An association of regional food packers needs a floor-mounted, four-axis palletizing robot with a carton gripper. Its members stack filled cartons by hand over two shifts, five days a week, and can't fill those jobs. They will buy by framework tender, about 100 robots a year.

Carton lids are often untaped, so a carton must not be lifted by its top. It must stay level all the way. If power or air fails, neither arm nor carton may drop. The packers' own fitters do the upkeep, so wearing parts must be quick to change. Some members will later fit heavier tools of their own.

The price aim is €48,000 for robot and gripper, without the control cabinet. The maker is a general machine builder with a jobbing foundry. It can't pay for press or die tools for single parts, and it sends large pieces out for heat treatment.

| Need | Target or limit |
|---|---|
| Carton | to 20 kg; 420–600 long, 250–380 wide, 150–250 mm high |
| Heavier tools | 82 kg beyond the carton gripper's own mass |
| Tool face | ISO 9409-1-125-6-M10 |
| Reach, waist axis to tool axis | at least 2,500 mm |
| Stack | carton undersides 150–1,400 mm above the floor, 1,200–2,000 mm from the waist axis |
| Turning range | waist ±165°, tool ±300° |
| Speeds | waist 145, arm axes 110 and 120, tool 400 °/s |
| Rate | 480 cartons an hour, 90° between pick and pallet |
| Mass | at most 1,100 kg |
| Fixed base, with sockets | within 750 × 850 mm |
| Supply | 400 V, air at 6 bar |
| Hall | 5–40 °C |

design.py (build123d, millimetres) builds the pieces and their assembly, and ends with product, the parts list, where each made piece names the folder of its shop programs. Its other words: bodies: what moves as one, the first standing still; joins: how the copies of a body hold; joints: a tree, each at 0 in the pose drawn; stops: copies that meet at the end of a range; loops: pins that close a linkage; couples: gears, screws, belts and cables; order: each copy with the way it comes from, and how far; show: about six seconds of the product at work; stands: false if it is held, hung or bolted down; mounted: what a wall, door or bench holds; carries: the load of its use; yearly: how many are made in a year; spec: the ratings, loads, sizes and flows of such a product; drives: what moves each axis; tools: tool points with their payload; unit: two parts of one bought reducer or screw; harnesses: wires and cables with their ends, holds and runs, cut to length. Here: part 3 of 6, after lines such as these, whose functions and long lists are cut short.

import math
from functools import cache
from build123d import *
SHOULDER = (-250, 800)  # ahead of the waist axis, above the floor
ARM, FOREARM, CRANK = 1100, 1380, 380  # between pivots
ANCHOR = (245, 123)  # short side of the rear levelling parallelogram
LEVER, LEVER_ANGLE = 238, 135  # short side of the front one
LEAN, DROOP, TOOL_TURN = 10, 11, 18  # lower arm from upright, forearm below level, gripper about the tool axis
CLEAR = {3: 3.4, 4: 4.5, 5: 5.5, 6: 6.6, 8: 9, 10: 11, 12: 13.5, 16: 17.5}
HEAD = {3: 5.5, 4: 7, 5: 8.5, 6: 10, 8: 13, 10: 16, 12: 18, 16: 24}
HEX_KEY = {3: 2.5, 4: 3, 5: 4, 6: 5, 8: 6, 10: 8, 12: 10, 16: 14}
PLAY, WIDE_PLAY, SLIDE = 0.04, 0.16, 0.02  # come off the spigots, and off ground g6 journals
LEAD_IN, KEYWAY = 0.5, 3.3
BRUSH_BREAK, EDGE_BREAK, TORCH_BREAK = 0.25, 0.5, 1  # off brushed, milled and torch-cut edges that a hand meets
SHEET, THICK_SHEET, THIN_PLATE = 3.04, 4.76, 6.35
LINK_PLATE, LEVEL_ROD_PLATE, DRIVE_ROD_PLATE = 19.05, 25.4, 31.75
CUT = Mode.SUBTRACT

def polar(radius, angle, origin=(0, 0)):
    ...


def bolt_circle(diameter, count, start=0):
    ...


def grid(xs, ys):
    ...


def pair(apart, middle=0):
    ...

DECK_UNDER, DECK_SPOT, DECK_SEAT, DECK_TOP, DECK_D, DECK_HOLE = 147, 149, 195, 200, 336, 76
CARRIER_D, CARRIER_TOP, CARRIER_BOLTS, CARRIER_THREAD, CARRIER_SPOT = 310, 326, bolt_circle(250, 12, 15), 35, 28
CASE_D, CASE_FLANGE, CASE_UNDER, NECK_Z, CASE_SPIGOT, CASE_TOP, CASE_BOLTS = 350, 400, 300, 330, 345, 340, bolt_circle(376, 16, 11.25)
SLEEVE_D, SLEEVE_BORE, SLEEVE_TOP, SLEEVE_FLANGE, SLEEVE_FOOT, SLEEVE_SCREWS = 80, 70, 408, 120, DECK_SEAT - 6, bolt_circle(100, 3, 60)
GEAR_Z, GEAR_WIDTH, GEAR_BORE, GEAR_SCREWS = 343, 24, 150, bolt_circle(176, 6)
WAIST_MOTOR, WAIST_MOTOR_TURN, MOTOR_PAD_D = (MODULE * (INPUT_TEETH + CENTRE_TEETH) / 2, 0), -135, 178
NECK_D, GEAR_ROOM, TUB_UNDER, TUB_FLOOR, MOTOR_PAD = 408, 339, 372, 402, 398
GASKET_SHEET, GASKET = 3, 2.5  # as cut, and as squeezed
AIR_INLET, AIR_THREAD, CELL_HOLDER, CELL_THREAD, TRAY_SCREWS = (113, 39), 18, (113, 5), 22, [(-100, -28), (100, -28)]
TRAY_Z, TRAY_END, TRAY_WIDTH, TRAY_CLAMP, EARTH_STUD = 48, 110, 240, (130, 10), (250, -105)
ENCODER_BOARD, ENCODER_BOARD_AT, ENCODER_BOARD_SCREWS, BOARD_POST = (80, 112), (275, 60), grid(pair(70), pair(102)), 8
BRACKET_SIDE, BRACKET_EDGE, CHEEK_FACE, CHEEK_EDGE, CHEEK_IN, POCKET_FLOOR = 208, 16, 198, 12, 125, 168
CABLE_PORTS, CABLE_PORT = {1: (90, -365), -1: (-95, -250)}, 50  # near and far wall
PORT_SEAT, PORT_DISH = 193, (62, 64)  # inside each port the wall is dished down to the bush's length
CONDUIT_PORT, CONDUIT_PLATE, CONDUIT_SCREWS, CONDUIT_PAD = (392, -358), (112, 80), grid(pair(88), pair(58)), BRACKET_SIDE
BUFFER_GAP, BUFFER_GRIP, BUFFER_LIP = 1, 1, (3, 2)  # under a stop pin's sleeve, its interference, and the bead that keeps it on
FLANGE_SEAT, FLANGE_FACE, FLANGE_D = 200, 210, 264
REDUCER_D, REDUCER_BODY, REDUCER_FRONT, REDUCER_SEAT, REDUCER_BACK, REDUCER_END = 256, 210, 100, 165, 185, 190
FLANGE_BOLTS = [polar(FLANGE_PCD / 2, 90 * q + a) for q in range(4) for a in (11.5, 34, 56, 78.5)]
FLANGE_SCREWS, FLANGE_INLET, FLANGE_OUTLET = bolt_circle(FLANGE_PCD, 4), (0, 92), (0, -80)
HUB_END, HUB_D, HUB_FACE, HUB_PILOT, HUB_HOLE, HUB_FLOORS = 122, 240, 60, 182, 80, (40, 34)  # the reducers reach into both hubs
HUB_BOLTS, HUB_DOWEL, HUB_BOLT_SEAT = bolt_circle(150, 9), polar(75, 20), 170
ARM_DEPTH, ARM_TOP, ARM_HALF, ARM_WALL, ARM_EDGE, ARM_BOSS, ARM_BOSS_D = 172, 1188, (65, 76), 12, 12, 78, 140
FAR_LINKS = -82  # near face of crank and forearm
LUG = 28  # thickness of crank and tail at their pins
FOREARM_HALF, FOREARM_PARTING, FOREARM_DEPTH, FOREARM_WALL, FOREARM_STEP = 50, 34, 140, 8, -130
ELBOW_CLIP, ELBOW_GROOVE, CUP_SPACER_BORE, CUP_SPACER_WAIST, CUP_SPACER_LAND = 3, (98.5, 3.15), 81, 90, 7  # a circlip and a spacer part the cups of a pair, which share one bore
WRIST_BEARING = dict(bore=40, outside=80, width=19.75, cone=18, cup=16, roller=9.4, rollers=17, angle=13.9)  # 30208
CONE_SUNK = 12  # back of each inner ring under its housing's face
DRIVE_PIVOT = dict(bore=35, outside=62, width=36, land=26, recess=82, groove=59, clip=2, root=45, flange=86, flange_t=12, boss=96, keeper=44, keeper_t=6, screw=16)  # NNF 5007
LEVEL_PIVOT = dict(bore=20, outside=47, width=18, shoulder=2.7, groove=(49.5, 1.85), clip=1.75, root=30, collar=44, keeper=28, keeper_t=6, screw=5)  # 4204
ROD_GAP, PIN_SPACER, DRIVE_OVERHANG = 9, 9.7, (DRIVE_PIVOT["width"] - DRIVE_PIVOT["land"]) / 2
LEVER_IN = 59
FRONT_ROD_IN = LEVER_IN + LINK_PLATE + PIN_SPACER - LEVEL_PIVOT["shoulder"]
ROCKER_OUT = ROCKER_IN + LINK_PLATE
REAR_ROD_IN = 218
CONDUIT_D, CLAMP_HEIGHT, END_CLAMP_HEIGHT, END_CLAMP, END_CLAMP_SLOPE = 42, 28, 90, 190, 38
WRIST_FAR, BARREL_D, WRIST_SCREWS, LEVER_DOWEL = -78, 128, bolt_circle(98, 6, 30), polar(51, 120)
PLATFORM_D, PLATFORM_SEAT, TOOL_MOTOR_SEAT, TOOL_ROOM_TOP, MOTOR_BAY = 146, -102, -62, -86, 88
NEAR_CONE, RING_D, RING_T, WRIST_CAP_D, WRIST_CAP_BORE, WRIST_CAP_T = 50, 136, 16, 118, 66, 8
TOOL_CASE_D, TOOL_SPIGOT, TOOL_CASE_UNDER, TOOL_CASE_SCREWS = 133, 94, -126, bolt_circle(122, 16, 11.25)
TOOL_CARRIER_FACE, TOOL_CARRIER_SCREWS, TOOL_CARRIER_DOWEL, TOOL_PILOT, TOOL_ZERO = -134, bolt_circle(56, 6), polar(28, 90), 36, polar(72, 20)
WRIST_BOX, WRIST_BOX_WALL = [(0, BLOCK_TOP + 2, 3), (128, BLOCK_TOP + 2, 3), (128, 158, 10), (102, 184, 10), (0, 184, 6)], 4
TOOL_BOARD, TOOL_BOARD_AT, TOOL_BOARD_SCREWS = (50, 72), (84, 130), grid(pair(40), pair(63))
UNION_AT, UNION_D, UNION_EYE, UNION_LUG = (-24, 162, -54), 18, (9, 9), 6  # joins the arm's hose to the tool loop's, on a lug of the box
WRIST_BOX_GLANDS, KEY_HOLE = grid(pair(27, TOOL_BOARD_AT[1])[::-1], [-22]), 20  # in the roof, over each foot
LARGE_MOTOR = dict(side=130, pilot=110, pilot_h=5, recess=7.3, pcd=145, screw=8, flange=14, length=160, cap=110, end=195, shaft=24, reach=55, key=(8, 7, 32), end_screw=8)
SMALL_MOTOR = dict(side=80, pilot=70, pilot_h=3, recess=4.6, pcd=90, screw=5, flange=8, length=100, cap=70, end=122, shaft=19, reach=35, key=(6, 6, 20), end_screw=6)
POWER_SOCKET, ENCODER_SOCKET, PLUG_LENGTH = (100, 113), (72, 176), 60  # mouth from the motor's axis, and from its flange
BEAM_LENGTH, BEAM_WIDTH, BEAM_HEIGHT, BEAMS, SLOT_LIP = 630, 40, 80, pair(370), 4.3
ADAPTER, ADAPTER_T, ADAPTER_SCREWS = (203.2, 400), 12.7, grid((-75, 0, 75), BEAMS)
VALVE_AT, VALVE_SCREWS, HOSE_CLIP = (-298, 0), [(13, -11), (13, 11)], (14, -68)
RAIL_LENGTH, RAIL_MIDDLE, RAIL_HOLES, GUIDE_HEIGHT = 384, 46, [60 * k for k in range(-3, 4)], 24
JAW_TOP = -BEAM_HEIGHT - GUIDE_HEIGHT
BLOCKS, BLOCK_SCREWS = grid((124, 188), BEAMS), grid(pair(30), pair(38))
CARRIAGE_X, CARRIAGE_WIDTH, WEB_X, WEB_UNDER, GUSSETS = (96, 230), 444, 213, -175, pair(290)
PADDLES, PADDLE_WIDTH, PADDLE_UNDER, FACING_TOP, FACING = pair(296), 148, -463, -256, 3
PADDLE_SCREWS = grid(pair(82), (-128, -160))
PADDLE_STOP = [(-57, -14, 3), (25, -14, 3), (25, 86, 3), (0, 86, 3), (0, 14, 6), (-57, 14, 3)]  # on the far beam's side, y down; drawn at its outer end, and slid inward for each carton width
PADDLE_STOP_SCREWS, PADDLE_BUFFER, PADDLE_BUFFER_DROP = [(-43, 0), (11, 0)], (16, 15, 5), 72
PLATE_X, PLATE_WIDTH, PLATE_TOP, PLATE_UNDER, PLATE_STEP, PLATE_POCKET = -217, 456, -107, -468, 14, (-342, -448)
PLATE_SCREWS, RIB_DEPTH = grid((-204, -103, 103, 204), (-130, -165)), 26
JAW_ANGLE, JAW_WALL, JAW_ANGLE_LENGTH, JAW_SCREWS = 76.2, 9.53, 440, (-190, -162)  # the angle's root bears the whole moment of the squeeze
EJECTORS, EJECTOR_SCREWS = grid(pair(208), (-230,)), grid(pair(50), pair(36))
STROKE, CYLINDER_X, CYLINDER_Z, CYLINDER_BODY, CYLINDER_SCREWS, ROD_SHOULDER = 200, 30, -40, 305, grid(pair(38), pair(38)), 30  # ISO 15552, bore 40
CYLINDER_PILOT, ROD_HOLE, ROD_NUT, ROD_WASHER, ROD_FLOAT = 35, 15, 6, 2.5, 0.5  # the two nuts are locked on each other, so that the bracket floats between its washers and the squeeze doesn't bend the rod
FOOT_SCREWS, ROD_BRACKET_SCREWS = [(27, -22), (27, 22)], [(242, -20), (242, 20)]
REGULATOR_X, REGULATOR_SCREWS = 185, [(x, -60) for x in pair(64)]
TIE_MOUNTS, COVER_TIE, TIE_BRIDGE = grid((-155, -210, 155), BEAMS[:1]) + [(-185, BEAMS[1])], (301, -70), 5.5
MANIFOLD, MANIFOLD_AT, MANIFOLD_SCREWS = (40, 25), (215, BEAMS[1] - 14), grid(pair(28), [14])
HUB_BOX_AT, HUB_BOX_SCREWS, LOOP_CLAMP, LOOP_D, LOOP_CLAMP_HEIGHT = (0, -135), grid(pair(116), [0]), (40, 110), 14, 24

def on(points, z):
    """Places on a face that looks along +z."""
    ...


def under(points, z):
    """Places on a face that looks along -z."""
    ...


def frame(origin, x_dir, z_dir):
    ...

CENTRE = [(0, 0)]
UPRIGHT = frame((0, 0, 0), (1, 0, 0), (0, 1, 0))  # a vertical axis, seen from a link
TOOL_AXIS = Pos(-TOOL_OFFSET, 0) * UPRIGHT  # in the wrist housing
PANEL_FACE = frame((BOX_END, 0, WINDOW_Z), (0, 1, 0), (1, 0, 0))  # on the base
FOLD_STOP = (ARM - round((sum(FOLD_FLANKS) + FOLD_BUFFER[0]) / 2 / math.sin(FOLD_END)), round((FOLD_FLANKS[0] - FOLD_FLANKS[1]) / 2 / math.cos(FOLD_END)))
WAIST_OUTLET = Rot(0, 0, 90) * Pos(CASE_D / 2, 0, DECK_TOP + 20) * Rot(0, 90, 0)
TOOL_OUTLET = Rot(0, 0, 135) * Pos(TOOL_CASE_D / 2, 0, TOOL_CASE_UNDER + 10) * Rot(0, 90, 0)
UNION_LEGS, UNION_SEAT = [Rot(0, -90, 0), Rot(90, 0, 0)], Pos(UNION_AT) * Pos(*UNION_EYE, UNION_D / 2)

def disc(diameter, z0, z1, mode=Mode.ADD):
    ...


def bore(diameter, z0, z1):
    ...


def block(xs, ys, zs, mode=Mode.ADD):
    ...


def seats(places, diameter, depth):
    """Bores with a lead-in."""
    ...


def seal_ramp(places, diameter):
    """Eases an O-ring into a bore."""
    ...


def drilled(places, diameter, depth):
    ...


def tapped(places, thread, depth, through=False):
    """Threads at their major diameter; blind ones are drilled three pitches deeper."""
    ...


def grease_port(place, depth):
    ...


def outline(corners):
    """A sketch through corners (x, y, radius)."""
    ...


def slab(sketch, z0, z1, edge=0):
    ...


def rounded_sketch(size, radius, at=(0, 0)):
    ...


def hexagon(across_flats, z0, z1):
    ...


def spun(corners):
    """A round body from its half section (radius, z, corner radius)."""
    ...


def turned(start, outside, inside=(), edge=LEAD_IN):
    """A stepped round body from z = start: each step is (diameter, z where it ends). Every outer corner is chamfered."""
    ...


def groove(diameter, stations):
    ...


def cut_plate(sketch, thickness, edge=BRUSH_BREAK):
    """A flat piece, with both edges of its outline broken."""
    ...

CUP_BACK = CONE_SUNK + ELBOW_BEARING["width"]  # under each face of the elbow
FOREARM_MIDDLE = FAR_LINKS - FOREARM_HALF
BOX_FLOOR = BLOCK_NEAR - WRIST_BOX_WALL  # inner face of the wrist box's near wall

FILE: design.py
def make_plate_rib():
    inner, outer = PLATE_X + SHEET, PLATE_X + SHEET - RIB_DEPTH
    with BuildPart() as rib:
        add(cut_plate(outline([(inner, PLATE_UNDER, 0), (inner, PLATE_TOP, 0), (outer + 10, PLATE_TOP, 2), (outer, PLATE_TOP - 10, 2), (outer, PLATE_UNDER + 10, 2), (outer + 10, PLATE_UNDER, 2)]), SHEET))
    return rib.part


def angle_bar(along_x, along_y, length, wall=THIN_PLATE):
    """Square-cornered stock angle, its heel on the z axis."""
    with BuildPart() as bar:
        block((0, along_x), (0, wall), pair(length))
        block((0, wall), (0, along_y), pair(length))
    return bar.part


def in_short_leg(points, wall=THIN_PLATE):
    return [Pos(x, wall, z) * UPRIGHT for x, z in points]


def in_upright_leg(points, wall=THIN_PLATE):
    return [Pos(wall, y, z) * Rot(0, 90, 0) for z, y in points]


JAW_HEEL = PLATE_X + SHEET
ROD_HEEL = CYLINDER_X + ROD_SHOULDER + STROKE + ROD_WASHER + THIN_PLATE


def make_jaw_angle():
    with BuildPart() as angle:
        add(angle_bar(JAW_ANGLE, JAW_ANGLE, JAW_ANGLE_LENGTH, JAW_WALL))
        chamfer([edge for edge in angle.edges().filter_by(Axis.Z) if max(edge.center()) > JAW_ANGLE / 2], BRUSH_BREAK)  # the legs' tips
        chamfer(angle.faces().filter_by(Plane.XY).edges(), BRUSH_BREAK)
        drilled(in_short_leg(grid([x - JAW_HEEL for x in JAW_SCREWS], BEAMS), JAW_WALL), CLEAR[8], JAW_WALL)
        drilled(in_upright_leg([(y, JAW_TOP - z) for y, z in PLATE_SCREWS], JAW_WALL), CLEAR[8], JAW_WALL)
    return angle.part


def make_jaw_spacer():
    with BuildPart() as spacer:
        block(pair(60, sum(JAW_SCREWS) / 2), pair(38.1), (0, GUIDE_HEIGHT))
        drilled(on(grid(JAW_SCREWS, [0]), GUIDE_HEIGHT), CLEAR[8], GUIDE_HEIGHT)
    return spacer.part


def cylinder_foot(hole):
    with BuildPart() as foot:
        add(angle_bar(38.1, 69.85, 64))
        drilled(in_short_leg(FOOT_SCREWS), hole, THIN_PLATE)
        drilled(in_upright_leg([(y, z - CYLINDER_Z) for y, z in CYLINDER_SCREWS]), CLEAR[6], THIN_PLATE)
        drilled(in_upright_leg([(0, -CYLINDER_Z)]), CYLINDER_PILOT, THIN_PLATE)
    return foot.part


def make_head_foot():
    return cylinder_foot(CLEAR[6])


def make_tail_foot():  # tapped M6
    return cylinder_foot(6)


def make_rod_bracket():
    with BuildPart() as bracket:
        add(angle_bar(50.8, 76.2, 64))
        drilled(in_short_leg([(ROD_HEEL - x, y) for x, y in ROD_BRACKET_SCREWS]), CLEAR[8], THIN_PLATE)
        drilled(in_upright_leg([(0, CYLINDER_Z - JAW_TOP)]), ROD_HOLE, THIN_PLATE)
    return bracket.part


def make_carriage_plate():
    """Cut 1.6 too thick; once web and gussets are welded on, it is faced flat for the guide blocks and drilled in the same set-up."""
    with BuildPart() as plate:
        with BuildSketch(mode=Mode.PRIVATE) as plan:
            with Locations((sum(CARRIAGE_X) / 2, 0)):
                RectangleRounded(CARRIAGE_X[1] - CARRIAGE_X[0], CARRIAGE_WIDTH, 5)
            with Locations((CARRIAGE_X[1], 0)):
                RectangleRounded(92, 70, 5)  # tongue for the rod bracket
            fillet(plan.vertices().sort_by_distance((CARRIAGE_X[1], 0, 0))[:2], 3)
            with Locations(*BLOCKS):
                with Locations(*BLOCK_SCREWS):
                    Circle(CLEAR[5] / 2, mode=CUT)
            with Locations(*ROD_BRACKET_SCREWS):
                Circle(CLEAR[8] / 2, mode=CUT)
        add(cut_plate(plan.sketch, THIN_PLATE, EDGE_BREAK))
    return plate.part


WEB_TOP = JAW_TOP - THIN_PLATE


def make_carriage_web():
    with BuildPart() as web:
        with BuildSketch(mode=Mode.PRIVATE) as plan:
            half = CARRIAGE_WIDTH / 2
            add(outline([(-half, WEB_TOP, 0), (-half, WEB_UNDER, 8), (half, WEB_UNDER, 8), (half, WEB_TOP, 0)]))
            with Locations(*grid(PADDLES, [0])):
                with Locations(*PADDLE_SCREWS):
                    Circle(CLEAR[8] / 2, mode=CUT)
            with Locations(*PADDLE_SCREWS):  # for a third paddle
                Circle(CLEAR[8] / 2, mode=CUT)
        add(cut_plate(plan.sketch, THIN_PLATE))
    return web.part


def make_gusset():
    with BuildPart() as gusset:
        extrude(outline([(WEB_X, WEB_TOP, 0), (CARRIAGE_X[0] + 6, WEB_TOP, 0), (CARRIAGE_X[0] + 6, WEB_TOP - 10, 2), (WEB_X - 40, WEB_UNDER + 4, 2), (WEB_X, WEB_UNDER + 4, 0)]), THIN_PLATE)
    return gusset.part


def make_paddle():
    top = WEB_TOP - 5
    with BuildPart() as paddle:
        with BuildSketch(mode=Mode.PRIVATE) as plan:
            with Locations((0, (top + PADDLE_UNDER) / 2)):
                RectangleRounded(PADDLE_WIDTH, top - PADDLE_UNDER, 3)
            with Locations(*PADDLE_SCREWS):
                Circle(CLEAR[8] / 2, mode=CUT)
        add(cut_plate(plan.sketch, THIN_PLATE))
    return paddle.part


def make_paddle_facing():
    with BuildPart() as facing:
        extrude(rounded_sketch((PADDLE_WIDTH, FACING_TOP - PADDLE_UNDER), 3, (0, (FACING_TOP + PADDLE_UNDER) / 2)), FACING)
    return facing.part


PADDLE_BUFFER_SEAT = Pos(0, PADDLE_BUFFER_DROP, ADAPTER_T / 2) * Rot(0, -90, 0)


def make_paddle_stop():
    """The beam's slot lies behind y = 0, and the buffer's seat on x = 0."""
    with BuildPart() as stop:
        add(cut_plate(outline(PADDLE_STOP), ADAPTER_T))
        drilled(on(PADDLE_STOP_SCREWS, ADAPTER_T), CLEAR[8], ADAPTER_T)
        tapped([PADDLE_BUFFER_SEAT], PADDLE_BUFFER[2], 11)
    return stop.part


# ================================================================ standard parts
@cache
def cap_screw(thread, length):  # ISO 4762
    with BuildPart() as screw:
        add(spun([(0, -length, 0), (thread / 2, -length, 0), (thread / 2, 0, 0), (HEAD[thread] / 2, 0, 0), (HEAD[thread] / 2, 0.9 * thread, 0), (HEAD[thread] / 2 - 0.1 * thread, thread, 0), (0, thread, 0)]))
        add(hexagon(HEX_KEY[thread], 0.45 * thread, thread), mode=CUT)
    return screw.part


@cache
def sunk_screw(thread, length):  # ISO 10642
    with BuildPart() as screw:
        add(spun([(0, -length, 0), (thread / 2, -length, 0), (thread / 2, -0.62 * thread, 0), (1.12 * thread, 0, 0), (0, 0, 0)]))
        add(hexagon(HEX_KEY[thread] - 1, -0.44 * thread, 0), mode=CUT)
    return screw.part


@cache
def pan_screw(thread, length):  # ISO 7045, and the like for plastics
    with BuildPart() as screw:
        add(spun([(0, -length, 0), (thread / 2, -length, 0), (thread / 2, 0, 0), (2.75, 0, 0), (2.75, 2.4, 1.3), (0, 2.4, 0)]))
        with PolarLocations(0, 2, angular_range=180):
            block(pair(2.6), pair(0.6), (1, 3), CUT)
    return screw.part


@cache
def washer(inside, outside, thickness):
    return turned(0, [(outside, thickness)], [(inside, thickness)], 0)


def nut(thread, across_flats, height):
    with BuildPart() as part:
        add(hexagon(across_flats, 0, height))
        bore(thread, 0, height)
    return part.part


def locknut(thread, diameter, height):  # slotted, self-locking
    with BuildPart() as part:
        add(turned(0, [(diameter, height)], [(thread, height)], 1))
        with PolarLocations(diameter / 2, 4, 45):
            block(pair(5), pair(6), (0, height), CUT)
    return part.part


@cache
def dowel():  # ISO 2338, 10 x 24
    return turned(0, [(10, 24)])


def parallel_key(width, height, length):
    with BuildPart() as key:
        with BuildSketch(Plane.YZ):
            SlotOverall(length, width, rotation=90)
        extrude(amount=height)
    return key.part


def o_ring(inside, cord):
    with BuildPart() as ring:
        Torus((inside + cord) / 2, cord / 2)
    return ring.part


def shaft_seal(shaft, housing, width):
    """Its closed face lies on z = width."""
    a, b = shaft / 2, housing / 2
    return spun([(a, 1, 0), (a + 2.5, 1, 0), (a + 2.5, width - 2, 0), (b - 2, width - 2, 0), (b - 2, 0, 0), (b, 0, 0), (b, width, 0), (a + 0.8, width, 0), (a, 3, 0)])


def circlip(outside, inside, lugs, thickness, taper=0):  # its two lugs lie on that diameter
    with BuildPart() as ring:
        with BuildSketch():
            Circle(outside / 2)
            with Locations((0, -taper)):
                Circle(inside / 2, mode=CUT)
            with PolarLocations(lugs / 2, 2, -108, 72):
                Circle(outside * 0.05)
                Circle(1.25, mode=CUT)
            Rectangle(outside * 0.15, outside, align=(Align.CENTER, Align.MAX), mode=CUT)
        extrude(amount=thickness)
    return ring.part


def make_rod_circlip():  # DIN 472
    return circlip(LEVEL_PIVOT["groove"][0], 41.6, 41.6, LEVEL_PIVOT["clip"])


def make_elbow_circlip():  # DIN 472
    return circlip(ELBOW_GROOVE[0], 86.5, 84, ELBOW_CLIP, 2.6)


def make_drive_circlip():  # DIN 471
    return circlip(70, DRIVE_PIVOT["groove"], 70, DRIVE_PIVOT["clip"])


def bearing_rings(inside, outside, width):
    """A sealed bearing: the inner ring with the track of its balls or rollers, and the outer ring with the seals."""
    a, b = inside / 2, outside / 2
    land, track, low, high = a + 0.32 * (b - a), a + 0.7 * (b - a), 0.25 * width, 0.75 * width
    inner = spun([(a, 0, 0), (land, 0, 0), (land, low, 0), (track, low, 0), (track, high, 0), (land, high, 0), (land, width, 0), (a, width, 0)])
    land, track, low, high = land + 0.3, track + 0.03, low - 0.03, high + 0.03
    return inner, spun([(land, 0, 0), (b, 0, 0), (b, width, 0), (land, width, 0), (land, high, 0), (track, high, 0), (track, low, 0), (land, low, 0)])


def drive_rings():
    """Two rows of cylindrical rollers, which keep the rod from rolling; the outer ring has two circlip grooves."""
    inner, plain = bearing_rings(DRIVE_PIVOT["bore"], DRIVE_PIVOT["outside"], DRIVE_PIVOT["width"])
    with BuildPart() as outer:
        add(plain)
        for start in (DRIVE_OVERHANG - DRIVE_PIVOT["clip"], DRIVE_OVERHANG + DRIVE_PIVOT["land"]):
            groove(DRIVE_PIVOT["groove"], (start, start + DRIVE_PIVOT["clip"]))
        drilled(on(CENTRE, DRIVE_PIVOT["width"]) + under(CENTRE, 0), DRIVE_PIVOT["recess"], 0.5)
    return inner, outer.part


def taper_rings(bore, outside, width, cone, cup, roller, rollers, angle):
    """A taper roller bearing: the inner ring with its rollers, and the outer ring, whose back lies on z = 0."""
    slope, middle, height = math.tan(math.radians(angle)), (bore + outside) / 4, width / 2
    race = middle + roller / 2 / math.cos(math.radians(angle)) - height * slope + 0.04
    track = race - roller / math.cos(math.radians(angle)) + 0.6
    with BuildPart() as inner:
        add(spun([(bore / 2, width - cone, 0), (track + (width - cone) * slope, width - cone, 0), (track + (width - 2) * slope, width - 2, 0), (middle, width - 2, 0), (middle, width, 0), (bore / 2, width, 0)]))
        with Locations(*[Rot(0, 0, 360 * k / rollers) * Pos(middle, 0, height) * Rot(0, angle, 0) for k in range(rollers)]):
            Cylinder(roller / 2, 0.66 * cone)
    return inner.part, spun([(race, 0, 0), (outside / 2, 0, 1.5), (outside / 2, cup, 0), (race + cup * slope, cup, 0)])


def make_eye_bolt():  # DIN 580, M16
    with BuildPart() as bolt:
        add(spun([(0, -27, 0), (8, -27, 0), (8, 0, 0), (17.5, 0, 0), (17.5, 5, 0), (10, 12, 0), (0, 12, 0)]))
        with Locations(Pos(0, 0, 33) * Rot(90, 0, 0)):
            Torus(24.5, 6.5)
    return bolt.part


def make_screw_plug():  # DIN 908, M10 x 1
    with BuildPart() as plug:
        add(turned(-8, [(10, 0), (14, 3)]))
        add(hexagon(5, -2, 3), mode=CUT)
    return plug.part


def make_grease_nipple():  # DIN 71412 A, M10 x 1
    with BuildPart() as nipple:
        add(spun([(0, -5.5, 0), (5, -5.5, 0), (5, 0, 0), (3, 0, 0), (3, 3, 0), (2.45, 4.4, 0), (2.45, 5.8, 0), (3.25, 6.8, 0), (3.25, 7.9, 0), (1.6, 10.5, 0), (0, 10.5, 0)]))
        add(hexagon(11, 0, 3))
        bore(2.5, -5.5, 3)
    return nipple.part


def stop_buffer(diameter, height, thread):
    """Polyurethane on a stud."""
    return spun([(0, -thread - 3, 0), (thread / 2, -thread - 3, 0), (thread / 2, 0, 0), (diameter / 2, 0, 0), (diameter / 2, height, 2), (0, height, 0)])


def buffer_bush(pin, diameter, length):  # stretched onto its pin
    return turned(0, [(diameter, length)], [(pin - BUFFER_GRIP, length)])


def make_hole_plug():
    return turned(-WRIST_BOX_WALL - 2.5, [(KEY_HOLE + 2, -WRIST_BOX_WALL), (KEY_HOLE, 0), (KEY_HOLE + 5, 1.5)], edge=0.6)


def make_board_post():
    with BuildPart() as post:
        add(hexagon(5.5, 0, BOARD_POST))
        disc(3, -4, 0)
        bore(3, BOARD_POST - 6, BOARD_POST)
    return post.part


@cache
def slot_nut(thread):
    with BuildPart() as part:
        half = [(3.9, 1.2, 0), (3.9, 0, 0), (6.75, 0, 0), (6.75, -3.5, 0), (3.9, -6.4, 0)]
        extrude(Plane.YZ * outline([(-y, z, r) for y, z, r in half] + half[::-1]), 11, both=True)
        bore(thread, -7, 2)
    return part.part


# ================================================================ bought drives: the flange lies on z = 0, the shaft points to -z
def motor_rooms(motor):
    """Where stator, brake and encoder lie along the motor."""
    length = motor["length"]
    return (motor["flange"], 0.72 * length), (0.78 * length, 0.95 * length), (length + 2, motor["end"] - 6)


def motor_housing(motor):
    side, length = motor["side"], motor["length"]
    stator, brake, encoder = motor_rooms(motor)
    with BuildPart() as housing:
        extrude(rounded_sketch((side, side), 0.1 * side), motor["flange"])
        with BuildSketch(Plane.XY.offset(motor["flange"])):
            RectangleRounded(side - 4, side - 4, 0.1 * side)
            with PolarLocations(motor["pcd"] / 2 + 10, 4, 45):
                Circle(10 + 0.6 * HEAD[motor["screw"]], mode=CUT)  # flutes for the screws
        extrude(amount=length - motor["flange"])
        with BuildSketch(Plane.XY.offset(stator[1])):  # seam of the brake housing
            Rectangle(side, side)
            Rectangle(side - 6, side - 6, mode=CUT)
        extrude(amount=1, mode=CUT)
        with PolarLocations(side / 2 - 2, 4):  # grooves along each side
            with Locations(*grid([0], pair(0.4 * side))):
                block(pair(3), pair(0.05 * side), (motor["flange"] + 4, stator[1] - 4), CUT)
        add(spun([(0, length, 0), (motor["cap"] / 2, length, 0), (motor["cap"] / 2 - 2, motor["end"], 0.08 * side), (0, motor["end"], 0)]))
        add(turned(-motor["pilot_h"], [(motor["pilot"] - PLAY, 1)]))
        drilled(on(bolt_circle(motor["pcd"], 4, 45), motor["flange"]), CLEAR[motor["screw"]], motor["flange"])
        journal = motor["shaft"] + 6.1
        add(turned(-motor["pilot_h"], [(journal, stator[0]), (0.86 * side, stator[1]), (journal, brake[0]), (0.7 * side, brake[1]), (journal, encoder[0]), (0.55 * side, encoder[1] + 2)], edge=0), mode=CUT)
    return housing.part


MOTOR_SOCKETS = [Pos(0, -mouth, z) * Rot(90, 0, 0) for mouth, z in (POWER_SOCKET, ENCODER_SOCKET)]


def make_large_motor_housing():
    with BuildPart() as housing:
        add(motor_housing(LARGE_MOTOR))
        for (mouth, z), size, root in ((POWER_SOCKET, (44, 40), 60), (ENCODER_SOCKET, (52, 36), 38)):  # the encoder's is a tab of its cap
            with Locations(Pos(0, 0, z) * Rot(90, 0, 0)):
                add(slab(rounded_sketch(size, 4), root, mouth))
        drilled(MOTOR_SOCKETS, 23, 9)
        with Locations(*on(bolt_circle(LARGE_MOTOR["cap"] + 10, 4, 45), LARGE_MOTOR["length"])):  # heads of the brake housing's tie screws
            disc(HEAD[4], -1, 4)
            add(hexagon(HEX_KEY[4], 2, 4), mode=CUT)
    return housing.part


SMALL_SOCKETS = {"power": (22, -20, 134), "encoder": (22, 20, 134)}  # mouths, which look along +x

def make_small_motor_housing():
    with BuildPart() as housing:
        add(motor_housing(SMALL_MOTOR))
        for x, y, z in SMALL_SOCKETS.values():
            add(slab(rounded_sketch((x + 10, 22), 3, (x / 2 - 5, y)), SMALL_MOTOR["end"] - 3, z + 11, 2))
    return housing.part


def under_pilot(motor):
    return Pos(0, 0, -(motor["pilot_h"] + motor["recess"]) / 2)


def key_place(motor):
    return Pos(motor["shaft"] / 2 - motor["key"][1] + 3, 0, motor["key"][2] / 2 + 4 - motor["reach"])


def motor_rotor(motor):
    stator, brake, encoder = motor_rooms(motor)
    with BuildPart() as rotor:
        add(turned(-motor["reach"], [(motor["shaft"], -motor["pilot_h"] - 2), (motor["shaft"] + 6, stator[0] + 0.05), (motor["shaft"] + 14, stator[0] + 10),
                                     (0.5 * motor["side"], stator[1] - 10), (motor["shaft"] + 14, stator[1] - 0.05), (motor["shaft"] + 6, encoder[0] - 1), (10, encoder[1])]))
        add(key_place(motor) * parallel_key(*motor["key"]), mode=CUT)
        tapped(under(CENTRE, -motor["reach"]), motor["end_screw"], 2.5 * motor["end_screw"], through=True)
    return rotor.part


def motor_insides(motor):
    """Stator with its winding, brake and encoder."""
    stator, brake, encoder = motor_rooms(motor)
    side = motor["side"]
    return (turned(stator[0] + 2, [(0.8 * side, stator[0] + 12), (0.86 * side, stator[1] - 12), (0.8 * side, stator[1] - 2)], [(0.5 * side + 1.5, stator[1] - 2)], 2),
            turned(brake[0], [(0.7 * side, brake[1] - 1)], [(motor["shaft"] + 7, brake[1] - 1)]),
            turned(encoder[0], [(0.5 * side, encoder[1])], [(11, encoder[1])]))


def make_motor_plug():
    return turned(-8, [(23, 0), (35, 10), (32, 14), (35, 24), (30, 42), (33, 52), (24, PLUG_LENGTH)], edge=1)


def sun_gear(motor, diameter, teeth_end):
    """A reducer's input gear, bored and keyed for the motor; its teeth aren't drawn."""
    top, floor = -motor["pilot_h"] - 3, -motor["reach"]
    with BuildPart() as gear:
        add(turned(teeth_end, [(diameter, top)], [(HEAD[motor["end_screw"]] + 2, floor - 5), (CLEAR[motor["end_screw"]], floor), (motor["shaft"], top)]))
        block((0, motor["shaft"] / 2 + KEYWAY), pair(motor["key"][0]), (floor, top), CUT)
    return gear.part


def make_shoulder_reducer_case():
    with BuildPart() as case:
        add(turned(REDUCER_FRONT, [(REDUCER_BODY, REDUCER_SEAT), (REDUCER_D - WIDE_PLAY, REDUCER_BACK), (REDUCER_BODY - PLAY, REDUCER_BACK + 2), (REDUCER_BODY - 4.8, REDUCER_BACK + 6), (REDUCER_BODY - PLAY, REDUCER_END + 2)],
                   [(HUB_PILOT + 0.2, 112), (196.1, 180), (HUB_PILOT + 0.2, REDUCER_END + 2)]))
        drilled(on(FLANGE_BOLTS, REDUCER_BACK), CLEAR[12], REDUCER_BACK - REDUCER_SEAT)
        tapped(on(FLANGE_SCREWS, REDUCER_BACK), 8, REDUCER_BACK - REDUCER_SEAT, through=True)
    return case.part


def make_shoulder_reducer_carrier():  # with its cycloid discs and main bearings
    with BuildPart() as carrier:
        add(turned(HUB_FACE, [(HUB_PILOT - WIDE_PLAY, 112.05), (196, 179.95), (HUB_PILOT, REDUCER_END)]))
        bore(42, 128, REDUCER_END)
        drilled(on(HUB_BOLTS, REDUCER_END), CLEAR[16], REDUCER_END - HUB_FACE)
        drilled(on(HUB_BOLTS, REDUCER_END), 26, REDUCER_END - HUB_BOLT_SEAT)
        drilled(under([HUB_DOWEL], HUB_FACE), 10, 12)
    return carrier.part


def make_waist_reducer_case():
    with BuildPart() as case:
        add(turned(DECK_TOP + 8, [(CASE_D, CASE_UNDER), (CASE_FLANGE, NECK_Z), (CASE_SPIGOT - WIDE_PLAY, NECK_Z + 3), (CASE_SPIGOT - 4.8, NECK_Z + 7), (CASE_SPIGOT - WIDE_PLAY, CASE_TOP)],
                   [(CARRIER_D + 0.2, 230), (326.1, 310), (CARRIER_D + 0.2, CARRIER_TOP), (324, CASE_TOP)]))
        drilled(on(CASE_BOLTS, NECK_Z), CLEAR[12], NECK_Z - CASE_UNDER)
        grease_port(WAIST_OUTLET, 24)
    return case.part


def make_waist_reducer_carrier():  # with its cycloid discs and main bearings
    with BuildPart() as carrier:
        add(turned(DECK_SEAT, [(CARRIER_D - WIDE_PLAY, 230.05), (326, 309.95), (CARRIER_D, CARRIER_TOP)], [(SLEEVE_D + 0.2, 224), (154.1, 290), (180.1, 312), (154.1, CARRIER_TOP)]))
        seal_ramp(under(CENTRE, DECK_SEAT), SLEEVE_D + 0.2)
        tapped(under(CARRIER_BOLTS, DECK_SEAT), 16, CARRIER_THREAD)
    return carrier.part


def make_waist_reducer_input():  # hollow sun gear in its two bearings
    with BuildPart() as sun:
        add(turned(256, [(154, 290.05), (180, 311.95), (154, CARRIER_TOP + 4), (192, GEAR_Z), (GEAR_BORE - PLAY, GEAR_Z + 16)], [(138, GEAR_Z + 16)]))
        tapped(on(GEAR_SCREWS, GEAR_Z), 6, 13, through=True)
    return sun.part


def make_tool_reducer_case():
    with BuildPart() as case:
        add(turned(TOOL_CASE_UNDER, [(TOOL_CASE_D, PLATFORM_SEAT), (TOOL_SPIGOT - PLAY, PLATFORM_SEAT + 3), (TOOL_SPIGOT - 3.2, PLATFORM_SEAT + 6), (TOOL_SPIGOT - PLAY, PLATFORM_SEAT + 12)],
                   [(80.2, -122), (100.1, -106), (80.2, PLATFORM_SEAT + 12)]))
        drilled(on(TOOL_CASE_SCREWS, PLATFORM_SEAT), CLEAR[5], PLATFORM_SEAT - TOOL_CASE_UNDER)
        grease_port(TOOL_OUTLET, 20)
    return case.part


def make_tool_reducer_carrier():
    with BuildPart() as carrier:
        add(turned(TOOL_CARRIER_FACE, [(80, -121.95), (100, -106.05), (80, PLATFORM_SEAT + 12)]))
        bore(32, -114, PLATFORM_SEAT + 12)
        seats(under(CENTRE, TOOL_CARRIER_FACE), TOOL_PILOT, 5)
        tapped(under(TOOL_CARRIER_SCREWS, TOOL_CARRIER_FACE), 10, 18, through=True)
        drilled(under([TOOL_CARRIER_DOWEL], TOOL_CARRIER_FACE), 10, 13)
    return carrier.part


# ================================================================ bought cable fittings
def pipe_clamp(diameter, height, thread, stud):
    """On a stud; the pipe runs along x."""
    with BuildPart() as clamp:  # its two halves and their screws are drawn as one
        add(hexagon(13, 0, height - diameter / 2 - 1))
        disc(thread, -stud, 0)
        with Locations((0, 0, height)):
            block(pair(14), pair(diameter + 30), pair(7))
            with Locations(*grid([0], pair(diameter + 19))):
                disc(8, -8, 8)
            with Locations(Rot(0, 90, 0)):
                disc(diameter + 8, -8, 8)
                bore(diameter, -8, 8)
    return clamp.part


ELBOW_BEND, ELBOW_RISE, ELBOW_MOUTH = 38, 8, 20


def make_conduit_elbow():
    """Its M40 thread points to -z, and the conduit leaves along +x."""
    mouth = Pos(ELBOW_BEND, 0, ELBOW_RISE + ELBOW_BEND) * Rot(0, 90, 0)
    with BuildPart() as elbow:
        with BuildSketch(Plane.XY.offset(ELBOW_RISE)):
            Circle(24)
            Circle(17, mode=CUT)
        revolve(axis=Axis((ELBOW_BEND, 0, ELBOW_RISE), (0, 1, 0)), revolution_arc=90)
        add(turned(-12, [(40, 0), (56, ELBOW_RISE)], [(34, ELBOW_RISE)], 0))
        add(mouth * turned(0, [(58, ELBOW_MOUTH)], [(34, 3), (CONDUIT_D, ELBOW_MOUTH)], 0))
    return elbow.part


def heavy_socket(pitch):  # a bulkhead housing with its insert
    with BuildPart() as socket:
        extrude(rounded_sketch((pitch + 10, 43), 4), 4)
        extrude(rounded_sketch((pitch - 10, 43), 5), 28)
        extrude(rounded_sketch((pitch - 19, 34), 2), -12)
        add(slab(rounded_sketch((pitch - 19, 34), 2), 14, 28), mode=CUT)
        drilled(on(grid(pair(pitch), pair(32)), 4), CLEAR[4], 4)
    return socket.part


CELL_SIZE, CELL_FLOOR, CELL_MOUTH, CELL_CAP_THREAD = (14.5, 50.5), -46, 12, 18


def make_cell_holder():  # its sprung contacts aren't drawn
    with BuildPart() as holder:
        add(turned(CELL_FLOOR - 3, [(19, -16), (CELL_THREAD, 0), (27, 3), (24, CELL_MOUTH)]))
        bore(15, CELL_FLOOR, CELL_MOUTH)
        bore(CELL_CAP_THREAD, 3, CELL_MOUTH)
    return holder.part


def make_cell_cap():
    with BuildPart() as cap:
        add(turned(CELL_FLOOR + CELL_SIZE[1], [(CELL_CAP_THREAD, CELL_MOUTH), (24, CELL_MOUTH + 6)]))
        block(pair(16), pair(2), (CELL_MOUTH + 3, CELL_MOUTH + 6), CUT)
    return cap.part


def make_cell():
    return turned(0, [(CELL_SIZE[0], CELL_SIZE[1] - 1.2), (5, CELL_SIZE[1])])


def make_air_inlet():  # push-in bulkhead union
    with BuildPart() as union:
        add(turned(-18, [(AIR_THREAD, 0), (17, 20)]))
        add(hexagon(22, 0, 6))
        bore(7, -18, 20)
    return union.part


def make_hose_union():
    """The arm's hose comes in from -x, and the tool loop's leaves toward -y."""
    with BuildPart() as union:
        with Locations(UNION_EYE):
            disc(11, -UNION_D / 2, UNION_D / 2)
        for leg, d in zip(UNION_LEGS, (UNION_D - 1, 15)):
            with Locations(leg):
                add(turned(-7, [(d, FITTING_MOUTH - 2.5), (d - 3, FITTING_MOUTH)]))
        for leg, d in zip(UNION_LEGS, (7, 6)):
            with Locations(leg):
                bore(d, -2, FITTING_MOUTH)
        drilled(on([UNION_EYE], UNION_D / 2), CLEAR[4], UNION_D)
    return union.part


def make_box_grommet():
    return turned(-WRIST_BOX_WALL - 2.5, [(19, -WRIST_BOX_WALL), (16, 0), (21, 3)], [(6.5, 3)], 1)


PORT_BUSH = BRACKET_SIDE - PORT_SEAT


def make_port_bush():
    """Split rubber, squeezed round a motor's conduit in the bracket's wall; its lip catches behind the wall."""
    return turned(-4, [(CABLE_PORT + 7, 0), (CABLE_PORT + 2.5, PORT_BUSH)], [(31, PORT_BUSH)], 1.5)


def make_wrist_gland():
    """A rubber clamping bush, pushed into the housing's cable hole."""
    return turned(-16, [(23, 0), (27, 14)], [(15, 14)], 1)


HUB_BOX_PORTS = [Pos(13 * (k - 3.5), -15, 15) * Rot(90, 0, 0) for k in range(8)]
HUB_BOX_INLET = Pos(52, 0, 19.5) * Rot(0, 90, 0)


def make_distribution_box():
    with BuildPart() as box:
        extrude(rounded_sketch((130, 30), 5), 6)
        add(slab(rounded_sketch((104, 30), 3), 2, 28, 1.5))
        drilled(on(HUB_BOX_SCREWS, 6), CLEAR[4], 6)
    return box.part


# ================================================================ bought guides and pneumatics
def rail_bar(length, play):
    half = [(7.5 + play, -play, 0), (7.5 + play, 6.75, 0), (5.5 + play, 8.7, 0), (5.5 + play, 10.2, 0), (7.5 + play, 12, 0), (7.5 + play, 15 + play, 0)]
    with BuildPart() as bar:
        extrude(Plane.YZ * outline(half + [(-y, z, r) for y, z, r in half[::-1]]), length / 2, both=True)
    return bar.part


def make_rail():
    with BuildPart() as rail:
        add(rail_bar(RAIL_LENGTH, 0))
        with Locations(*on(grid(RAIL_HOLES, [0]), 15)):
            CounterBoreHole(2.25, 3.75, 5.3)
    return rail.part


def make_guide_block():
    with BuildPart() as guide:
        block(pair(39.4), pair(47), (GUIDE_HEIGHT - 8.9, GUIDE_HEIGHT))
        block(pair(39.4), pair(32), (4.3, GUIDE_HEIGHT))
        block(pair(61.4), pair(31), (4.3, GUIDE_HEIGHT - 1))
        add(rail_bar(70, 0.1), mode=CUT)
        drilled(on(BLOCK_SCREWS, GUIDE_HEIGHT), 5, 8.9)
    return guide.part


CYLINDER_CAP = 33
CYLINDER_PORTS = [Pos(0, 27, z) * UPRIGHT for z in (-CYLINDER_CAP / 2, CYLINDER_CAP / 2 - CYLINDER_BODY)]
G_QUARTER = 13.16


def make_cylinder_body():
    with BuildPart() as body:
        for z in (-CYLINDER_CAP, -CYLINDER_BODY):
            add(slab(rounded_sketch((54, 54), 5), z, z + CYLINDER_CAP))
        add(slab(rounded_sketch((51, 51), 6), CYLINDER_CAP - CYLINDER_BODY, -CYLINDER_CAP))
        disc(CYLINDER_PILOT - 0.1, -CYLINDER_BODY - 4, 21.3)
        bore(40, CYLINDER_CAP - CYLINDER_BODY, -CYLINDER_CAP)
        bore(16.2, -CYLINDER_CAP, 22)
        bore(20, 8 - CYLINDER_BODY, -8)
        drilled(on(CYLINDER_SCREWS, 0) + under(CYLINDER_SCREWS, -CYLINDER_BODY), 6, 16)
        drilled(CYLINDER_PORTS, G_QUARTER, 10)
        drilled(CYLINDER_PORTS, 6, 22)
    return body.part


def make_cylinder_rod():
    back, tip = CYLINDER_CAP - CYLINDER_BODY + 0.1, ROD_SHOULDER + 24
    with BuildPart() as rod:
        add(turned(back, [(39.8, -CYLINDER_CAP - STROKE - 0.1), (16, ROD_SHOULDER), (12, tip)]))
        with Locations((13, 0), (-13, 0)):
            block(pair(13), pair(16), (ROD_SHOULDER - 7, ROD_SHOULDER), CUT)  # spanner flats
    return rod.part


def make_cylinder_switch():
    with BuildPart() as switch:
        add(slab(rounded_sketch((28, 6), 1), 0, 6))
    return switch.part


FITTING_AXIS, FITTING_MOUTH = 15.5, 26


def make_push_in_elbow():  # G1/4, the tube goes in from +x
    with BuildPart() as elbow:
        add(turned(-7, [(G_QUARTER, 0), (14, FITTING_AXIS + 8)]))
        add(hexagon(16, 0, 5.5))
        with Locations(Pos(0, 0, FITTING_AXIS) * Rot(0, 90, 0)):
            add(turned(0, [(15, FITTING_MOUTH - 2.5), (12, FITTING_MOUTH)]))
            bore(5.6, 0, FITTING_MOUTH)
        bore(6, -7, FITTING_AXIS + 3)
    return elbow.part


def make_throttle_elbow():  # its needle sets how fast the air leaves the cylinder
    with BuildPart() as elbow:
        add(make_push_in_elbow())
        add(hexagon(9, FITTING_AXIS + 8, FITTING_AXIS + 11))
        add(turned(FITTING_AXIS + 10, [(5, FITTING_AXIS + 15), (10, FITTING_AXIS + 20)]))
    return elbow.part


def make_clamp_regulator():  # a banjo elbow; its screw sets the pressure, and so the squeeze on the carton
    with BuildPart() as elbow:
        add(make_push_in_elbow())
        add(hexagon(14, FITTING_AXIS + 8, FITTING_AXIS + 20))
        add(hexagon(9, FITTING_AXIS + 20, FITTING_AXIS + 23))
        add(turned(FITTING_AXIS + 22, [(5, FITTING_AXIS + 28)]))
    return elbow.part


def make_branch_tee():  # G1/4, a tube goes in from each side
    with BuildPart() as tee:
        add(make_push_in_elbow())
        split(bisect_by=Plane.YZ)
        mirror(about=Plane.YZ)
    return tee.part


def make_port_plug():  # G1/4
    with BuildPart() as plug:
        add(turned(-8, [(G_QUARTER, 0), (17, 3)]))
        add(hexagon(6, -3, 3), mode=CUT)
    return plug.part


STRAIGHT_MOUTH = 19


def make_push_in_fitting():  # G1/4
    with BuildPart() as fitting:
        add(turned(-7, [(G_QUARTER, 0), (14, STRAIGHT_MOUTH - 2.5), (12, STRAIGHT_MOUTH)]))
        add(hexagon(16, 0, 7))
        bore(6, -7, STRAIGHT_MOUTH)
    return fitting.part


TEE_ARM, TUBE_GRIP, STEM_DROP = 20, 12, 36


def make_push_in_tee():  # its run lies along x, its branch points to -y
    with BuildPart() as tee:
        with Locations(Rot(0, 90, 0)):
            add(turned(-TEE_ARM, [(15, TEE_ARM)], edge=1.5))
        with Locations(Rot(90, 0, 0)):
            add(turned(0, [(14, TEE_ARM + 4)], edge=1.5))
            bore(5.6, 0, TEE_ARM + 4)
            drilled(on(CENTRE, TEE_ARM + 4), 8, TUBE_GRIP)
        with Locations(Rot(0, 90, 0)):
            bore(6, -TEE_ARM, TEE_ARM)
            drilled(on(CENTRE, TEE_ARM) + under(CENTRE, -TEE_ARM), 8, TUBE_GRIP)
    return tee.part


def make_stem_elbow():  # plugs into the tee's branch; the tube goes in from -x
    with BuildPart() as elbow:
        with Locations(Rot(90, 0, 0)):
            add(turned(TEE_ARM + 4 - TUBE_GRIP, [(8, STEM_DROP - 10), (14, STEM_DROP + 8)], edge=1))
        with Locations(Pos(0, -STEM_DROP) * Rot(0, -90, 0)):
            add(turned(0, [(15, FITTING_MOUTH - 2.5), (12, FITTING_MOUTH)]))
            bore(6, 0, FITTING_MOUTH)
        with Locations(Rot(90, 0, 0)):
            bore(5, 0, STEM_DROP + 1)
    return elbow.part


def make_air_tube():
    end = EJECTORS[1][0] - EJECTOR_SIDE + TUBE_GRIP
    return turned(TEE_ARM - TUBE_GRIP, [(8, end)], [(6, end)], 0)


VALVE_OUTLETS = [Pos(-17.5, y, 11) * Rot(0, -90, 0) for y in (11.25, -11.25)]
VALVE_SUPPLY = Pos(17.5, 0, 11) * Rot(0, 90, 0)
COIL_END = 128


def make_valve_body():  # the spool runs along y
    with BuildPart() as body:
        block(pair(35), pair(67), (0, 22))
        fillet(body.edges().filter_by(Axis.Y), 1)
        drilled(on(VALVE_SCREWS, 22), 4.3, 22)
        drilled([*VALVE_OUTLETS, VALVE_SUPPLY], G_QUARTER, 10)
    return body.part


def make_valve_coil():  # pilot, coil and plug
    with BuildPart() as coil:
        block(pair(34), (33.5, 48), (0.4, 21.6))
        add(slab(rounded_sketch((29, 32), 2, (0, 63)), 0.6, 21.4, 1))
        add(slab(rounded_sketch((30, 36), 4, (0, 95)), 0.4, 26, 3))
        with Locations(Pos(0, 0, 13) * UPRIGHT):
            add(turned(110, [(17, COIL_END - 5), (12, COIL_END)], edge=1))
    return coil.part


MANIFOLD_PORTS = [Rot(0, 0, angle) * Pos(MANIFOLD[0] / 2, 0, MANIFOLD[1] / 2) * Rot(0, 90, 0) for angle in (0, 90, 180, 270)]  # to the valve, supply, bleed, switch
PRESSURE_SWITCH = 52


def make_manifold():
    with BuildPart() as manifold:
        extrude(rounded_sketch((MANIFOLD[0], MANIFOLD[0]), 2), MANIFOLD[1])
        drilled(MANIFOLD_PORTS, G_QUARTER, 10)
        drilled(MANIFOLD_PORTS[::2], 8, MANIFOLD[0] / 2)
        drilled(MANIFOLD_PORTS[1::2], 6, MANIFOLD[0] / 2)
        drilled(on(MANIFOLD_SCREWS, MANIFOLD[1]), CLEAR[4], MANIFOLD[1])
    return manifold.part


def make_pressure_switch():
    with BuildPart() as switch:
        add(turned(-8, [(G_QUARTER, 0), (16, 8), (21, PRESSURE_SWITCH - 8), (10, PRESSURE_SWITCH)]))
        add(hexagon(19, 0, 8))
        bore(4, -8, 2)
    return switch.part


def make_bleed_valve():
    with BuildPart() as valve:
        add(turned(-8, [(G_QUARTER, 0), (13, 18), (6, 23), (14, 28)]))
        add(hexagon(17, 0, 7))
        bore(4, -8, 2)
    return valve.part


REGULATOR_OUT, REGULATOR_Z = 28, -12
REGULATOR_PORTS = [Pos(s * 20, -REGULATOR_OUT, REGULATOR_Z) * Rot(0, s * 90, 0) for s in (-1, 1)]
GAUGE_PORT = Pos(0, -REGULATOR_OUT - 20, REGULATOR_Z) * Rot(90, 0, 0)


def make_regulator_body():  # the beam's side is y = 0
    with BuildPart() as body:
        add(slab(rounded_sketch((40, 40), 10, (0, -REGULATOR_OUT)), -32, 12, 3))
        drilled(REGULATOR_PORTS, G_QUARTER, 10)
        drilled([GAUGE_PORT], 9.73, 9)
    return body.part


def make_regulator_bonnet():  # with its knob and bracket
    with BuildPart() as bonnet:
        with Locations((0, -REGULATOR_OUT)):
            add(turned(-82, [(29, -52), (32, -42), (40, -32)], edge=1.5))
        block(pair(48), (-50, 0), (-35, -32))
        block(pair(80), (-3, 0), (-69, -32))
        drilled([Pos(x, -3, z) * Rot(90, 0, 0) for x, z in REGULATOR_SCREWS], CLEAR[6], 3)
    return bonnet.part


def make_gauge_case():
    with BuildPart() as case:
        add(turned(-8, [(9.73, 0), (14, 8), (40, 34)]))
        bore(36, 30, 34)
        disc(4, 29, 33)
        with Locations(Rot(0, 0, 50)):
            block((-4, 14), pair(1.2), (32, 33))  # pointer
    return case.part


def make_gauge_dial():
    return turned(30, [(36, 31)], [(4, 31)], 0)


EJECTOR_OUT, EJECTOR_SIDE, EJECTOR_DROP = 20, 28, -50
EJECTOR_HOSES = grid(pair(14), [42])


def make_ejector():  # on its foot plate; z points away from the clamp plate, y up
    with BuildPart() as ejector:
        extrude(rounded_sketch((62, 48), 5), 3)
        add(slab(rounded_sketch((30, 24), 3), 2, 52, 1))
        with Locations(Pos(0, 0, EJECTOR_OUT) * Rot(0, 90, 0)):
            add(hexagon(14, -EJECTOR_SIDE + 5, EJECTOR_SIDE - 5))
            disc(12, -EJECTOR_SIDE, EJECTOR_SIDE)
            drilled(on(CENTRE, EJECTOR_SIDE) + under(CENTRE, -EJECTOR_SIDE), 8, TUBE_GRIP)
        with Locations(*[Pos(0, 0, z) * Rot(90, 0, 0) for z in (EJECTOR_OUT, EJECTOR_HOSES[0][1])]):
            add(hexagon(12, 10, 26))
        drilled(on(EJECTOR_SCREWS, 3), CLEAR[3], 3)
    return ejector.part


def make_ejector_plug():  # closes the supply port that is left over
    return turned(-TUBE_GRIP, [(8, 0), (10, 3)])


def make_ejector_nozzle():
    with BuildPart() as nozzle:
        add(hexagon(17, 52, 58))
        add(turned(57, [(13, 63)], edge=2))
    return nozzle.part


def make_ejector_branch():  # a Y under the vacuum port
    with BuildPart() as branch:
        with Locations(Rot(90, 0, 0)):
            add(slab(rounded_sketch((27, 13), 6, (0, EJECTOR_HOSES[0][1])), 26, 36))
            with Locations(*EJECTOR_HOSES):
                add(turned(34, [(12, -EJECTOR_DROP)], edge=1))
    return branch.part


def make_ejector_silencer():
    with BuildPart() as silencer:
        with Locations(Pos(0, 0, EJECTOR_OUT) * Rot(90, 0, 0)):
            add(turned(26, [(10, 40), (16, 62)], edge=1))
    return silencer.part


HOLDER_PORT = 34


def make_cup_holder():  # the plate's outer face is z = 0
    with BuildPart() as holder:
        add(turned(-SHEET - 10, [(10, -SHEET - 4), (28, -SHEET), (20, 22), (18, 44)], edge=1))
        bore(5, -SHEET - 10, HOLDER_PORT + 4)
        drilled([Pos(-9, 0, HOLDER_PORT) * Rot(0, -90, 0)], 6, 8)
    return holder.part


def make_suction_cup():
    back = -SHEET - 4
    return spun([(4.85, back, 0), (4.85, back - 7, 0), (12, back - 9, 0), (23, back - 15, 0), (25, back - 15, 0), (14, back - 6, 0), (9, back - 4, 0), (9, back, 0)])


FILTER_STEM, FILTER_BARREL, FILTER_PORT = 28, 44, (43, 56)


def make_holder_elbow():  # leaves the holder along -x and turns up
    with BuildPart() as elbow:
        with Locations(Pos(0, 0, HOLDER_PORT) * Rot(0, -90, 0)):
            add(turned(3, [(6, 9), (11, FILTER_STEM + 3)], edge=1))
        with Locations(Pos(-FILTER_STEM, 0, HOLDER_PORT) * UPRIGHT):
            add(turned(-7, [(13, 16)], edge=1))
            bore(6, 4, 16)
            bore(4, -2.5, 4)
        with Locations(Pos(0, 0, HOLDER_PORT) * Rot(0, -90, 0)):
            bore(3.5, 0, FILTER_STEM)
    return elbow.part


def make_vacuum_filter():  # stands on its plug-in stem, along z; barrel along +x, bowl hanging
    with BuildPart() as body:
        add(turned(4, [(6, 20), (14, FILTER_BARREL)]))
        with Locations(Pos(0, 0, FILTER_BARREL) * Rot(0, 90, 0)):
            add(turned(-11, [(17, FILTER_PORT[0] + 9)], edge=2))
        with Locations(Pos(26, 0, FILTER_BARREL) * Rot(0, 180, 0)):
            add(turned(0, [(23, 16), (19, 30)], edge=2))
        with Locations((FILTER_PORT[0], 0)):
            add(turned(FILTER_BARREL, [(12, FILTER_PORT[1])]))
    return body.part


def make_tie_mount():  # self-adhesive; the bundle runs along x
    with BuildPart() as mount:
        extrude(rounded_sketch((28, 28), 2), 1.5)
        block(pair(12), pair(6), (1.5, TIE_BRIDGE))
        block(pair(7), pair(6), (1.5, 4), CUT)
    return mount.part


def make_hose_clip():  # self-adhesive; the hose runs along y
    with BuildPart() as clip:
        extrude(rounded_sketch((26, 12), 2), 2)
        with Locations(Pos(0, 0, 6.5) * Rot(90, 0, 0)):
            disc(12, -3, 3)
            bore(8.2, -3, 3)
    return clip.part


# ================================================================ places
def link(pivot, angle=0):
    """The frame of a link: z points to the near side, and x rises by that angle."""
    return frame((pivot[0], 0, pivot[1]), (1, 0, 0), (0, -1, 0)) * Rot(0, 0, angle)


def within(*levels):
    """Every place of the last level in every place of those before it."""
    places = [Pos()]
    for level in levels:
        places = [outer * inner for outer in places for inner in (level if isinstance(level, list) else [level])]
    return places


def each(piece, *levels):
    return [place * piece for place in within(*levels)]


def up(z):
    return Pos(0, 0, z)


def down(z):
    return Pos(0, 0, z) * Rot(180, 0, 0)


ARM_ANGLE = 90 + LEAN
ELBOW = polar(ARM, ARM_ANGLE, SHOULDER)
WRIST = polar(-FOREARM, DROOP, ELBOW)
AT_BRACKET, AT_ARM, AT_CRANK, AT_ROCKER, AT_WRIST = link(SHOULDER), link(SHOULDER, ARM_ANGLE), link(SHOULDER, DROOP), link(ELBOW), link(WRIST)
AT_FOREARM, AT_WRIST_PIN = link(ELBOW, DROOP) * up(FOREARM_MIDDLE), link(WRIST, DROOP)
AT_DRIVE_ROD = link(polar(CRANK, DROOP, SHOULDER), ARM_ANGLE) * down(FAR_LINKS - LUG - ROD_GAP)
AT_REAR_ROD = AT_BRACKET * Pos(*ANCHOR, REAR_ROD_IN) * Rot(0, 0, ARM_ANGLE)
AT_FRONT_ROD = link(polar(LEVER, LEVER_ANGLE, WRIST), DROOP) * up(FRONT_ROD_IN)
AT_PANEL = PANEL_FACE * up(GASKET + THICK_SHEET)
AT_ENCODER_BOARD = Pos(*ENCODER_BOARD_AT, TRAY_Z + BOARD_POST)
AT_TOOL_BOARD = AT_WRIST * Pos(TOOL_BOARD_AT) * down(BOX_FLOOR - BOARD_POST)
AT_CONDUIT_PLATE = AT_BRACKET * Pos(*CONDUIT_PORT, CONDUIT_PAD)
AT_CONDUIT_ELBOW = AT_CONDUIT_PLATE * up(SHEET) * Rot(0, 0, 56)
AT_ANCHOR, AT_SHELF, AT_SEAL_RING = AT_BRACKET * Pos(*ANCHOR, FLANGE_SEAT), AT_ROCKER * up(ROCKER_OUT), AT_WRIST * up(LEVER_IN + LINK_PLATE)
AT_TOOL_DRIVE = AT_WRIST * TOOL_AXIS
AT_TOOL_MOTOR, AT_TOOL = AT_TOOL_DRIVE * up(TOOL_MOTOR_SEAT), AT_TOOL_DRIVE * Rot(0, 0, TOOL_TURN)

CHEEKS, HUBS = [AT_BRACKET, AT_BRACKET * Rot(0, 180, 0)], [AT_ARM, AT_CRANK * down(0)]
MOTORS = [Pos(*WAIST_MOTOR, MOTOR_PAD) * Rot(0, 0, WAIST_MOTOR_TURN), CHEEKS[0] * up(FLANGE_FACE), CHEEKS[1] * up(FLANGE_FACE) * Rot(0, 0, 90)]  # waist, shoulder, crank
ROTORS = [Pos(*WAIST_MOTOR, MOTOR_PAD), *MOTORS[1:]]
AT_INPUT_GEAR = ROTORS[0] * up(GEAR_Z - MOTOR_PAD)
ELBOW_FACES = within(AT_ROCKER, [up(ARM_BOSS), down(-ARM_BOSS)]) + within(AT_FOREARM, [up(FOREARM_HALF), down(-FOREARM_HALF)])
ELBOW_BEARINGS = within(ELBOW_FACES, up(-CUP_BACK))
ELBOW_CLIPS = within(ELBOW_BEARINGS[::3], down(0))  # in lower arm and forearm
AT_HUB_BEARING, AT_FOLD_PIN = AT_CRANK * up(1 - HUB_FACE), AT_ARM * Pos(FOLD_STOP) * down(-ARM_BOSS)
WRIST_BEARINGS = within(AT_WRIST, [up(NEAR_CONE), down(WRIST_FAR + CONE_SUNK)], up(-WRIST_BEARING["width"]))
DRIVE_EYES = within(AT_DRIVE_ROD, on(grid((0, ARM), [0]), 0))  # on crank and forearm
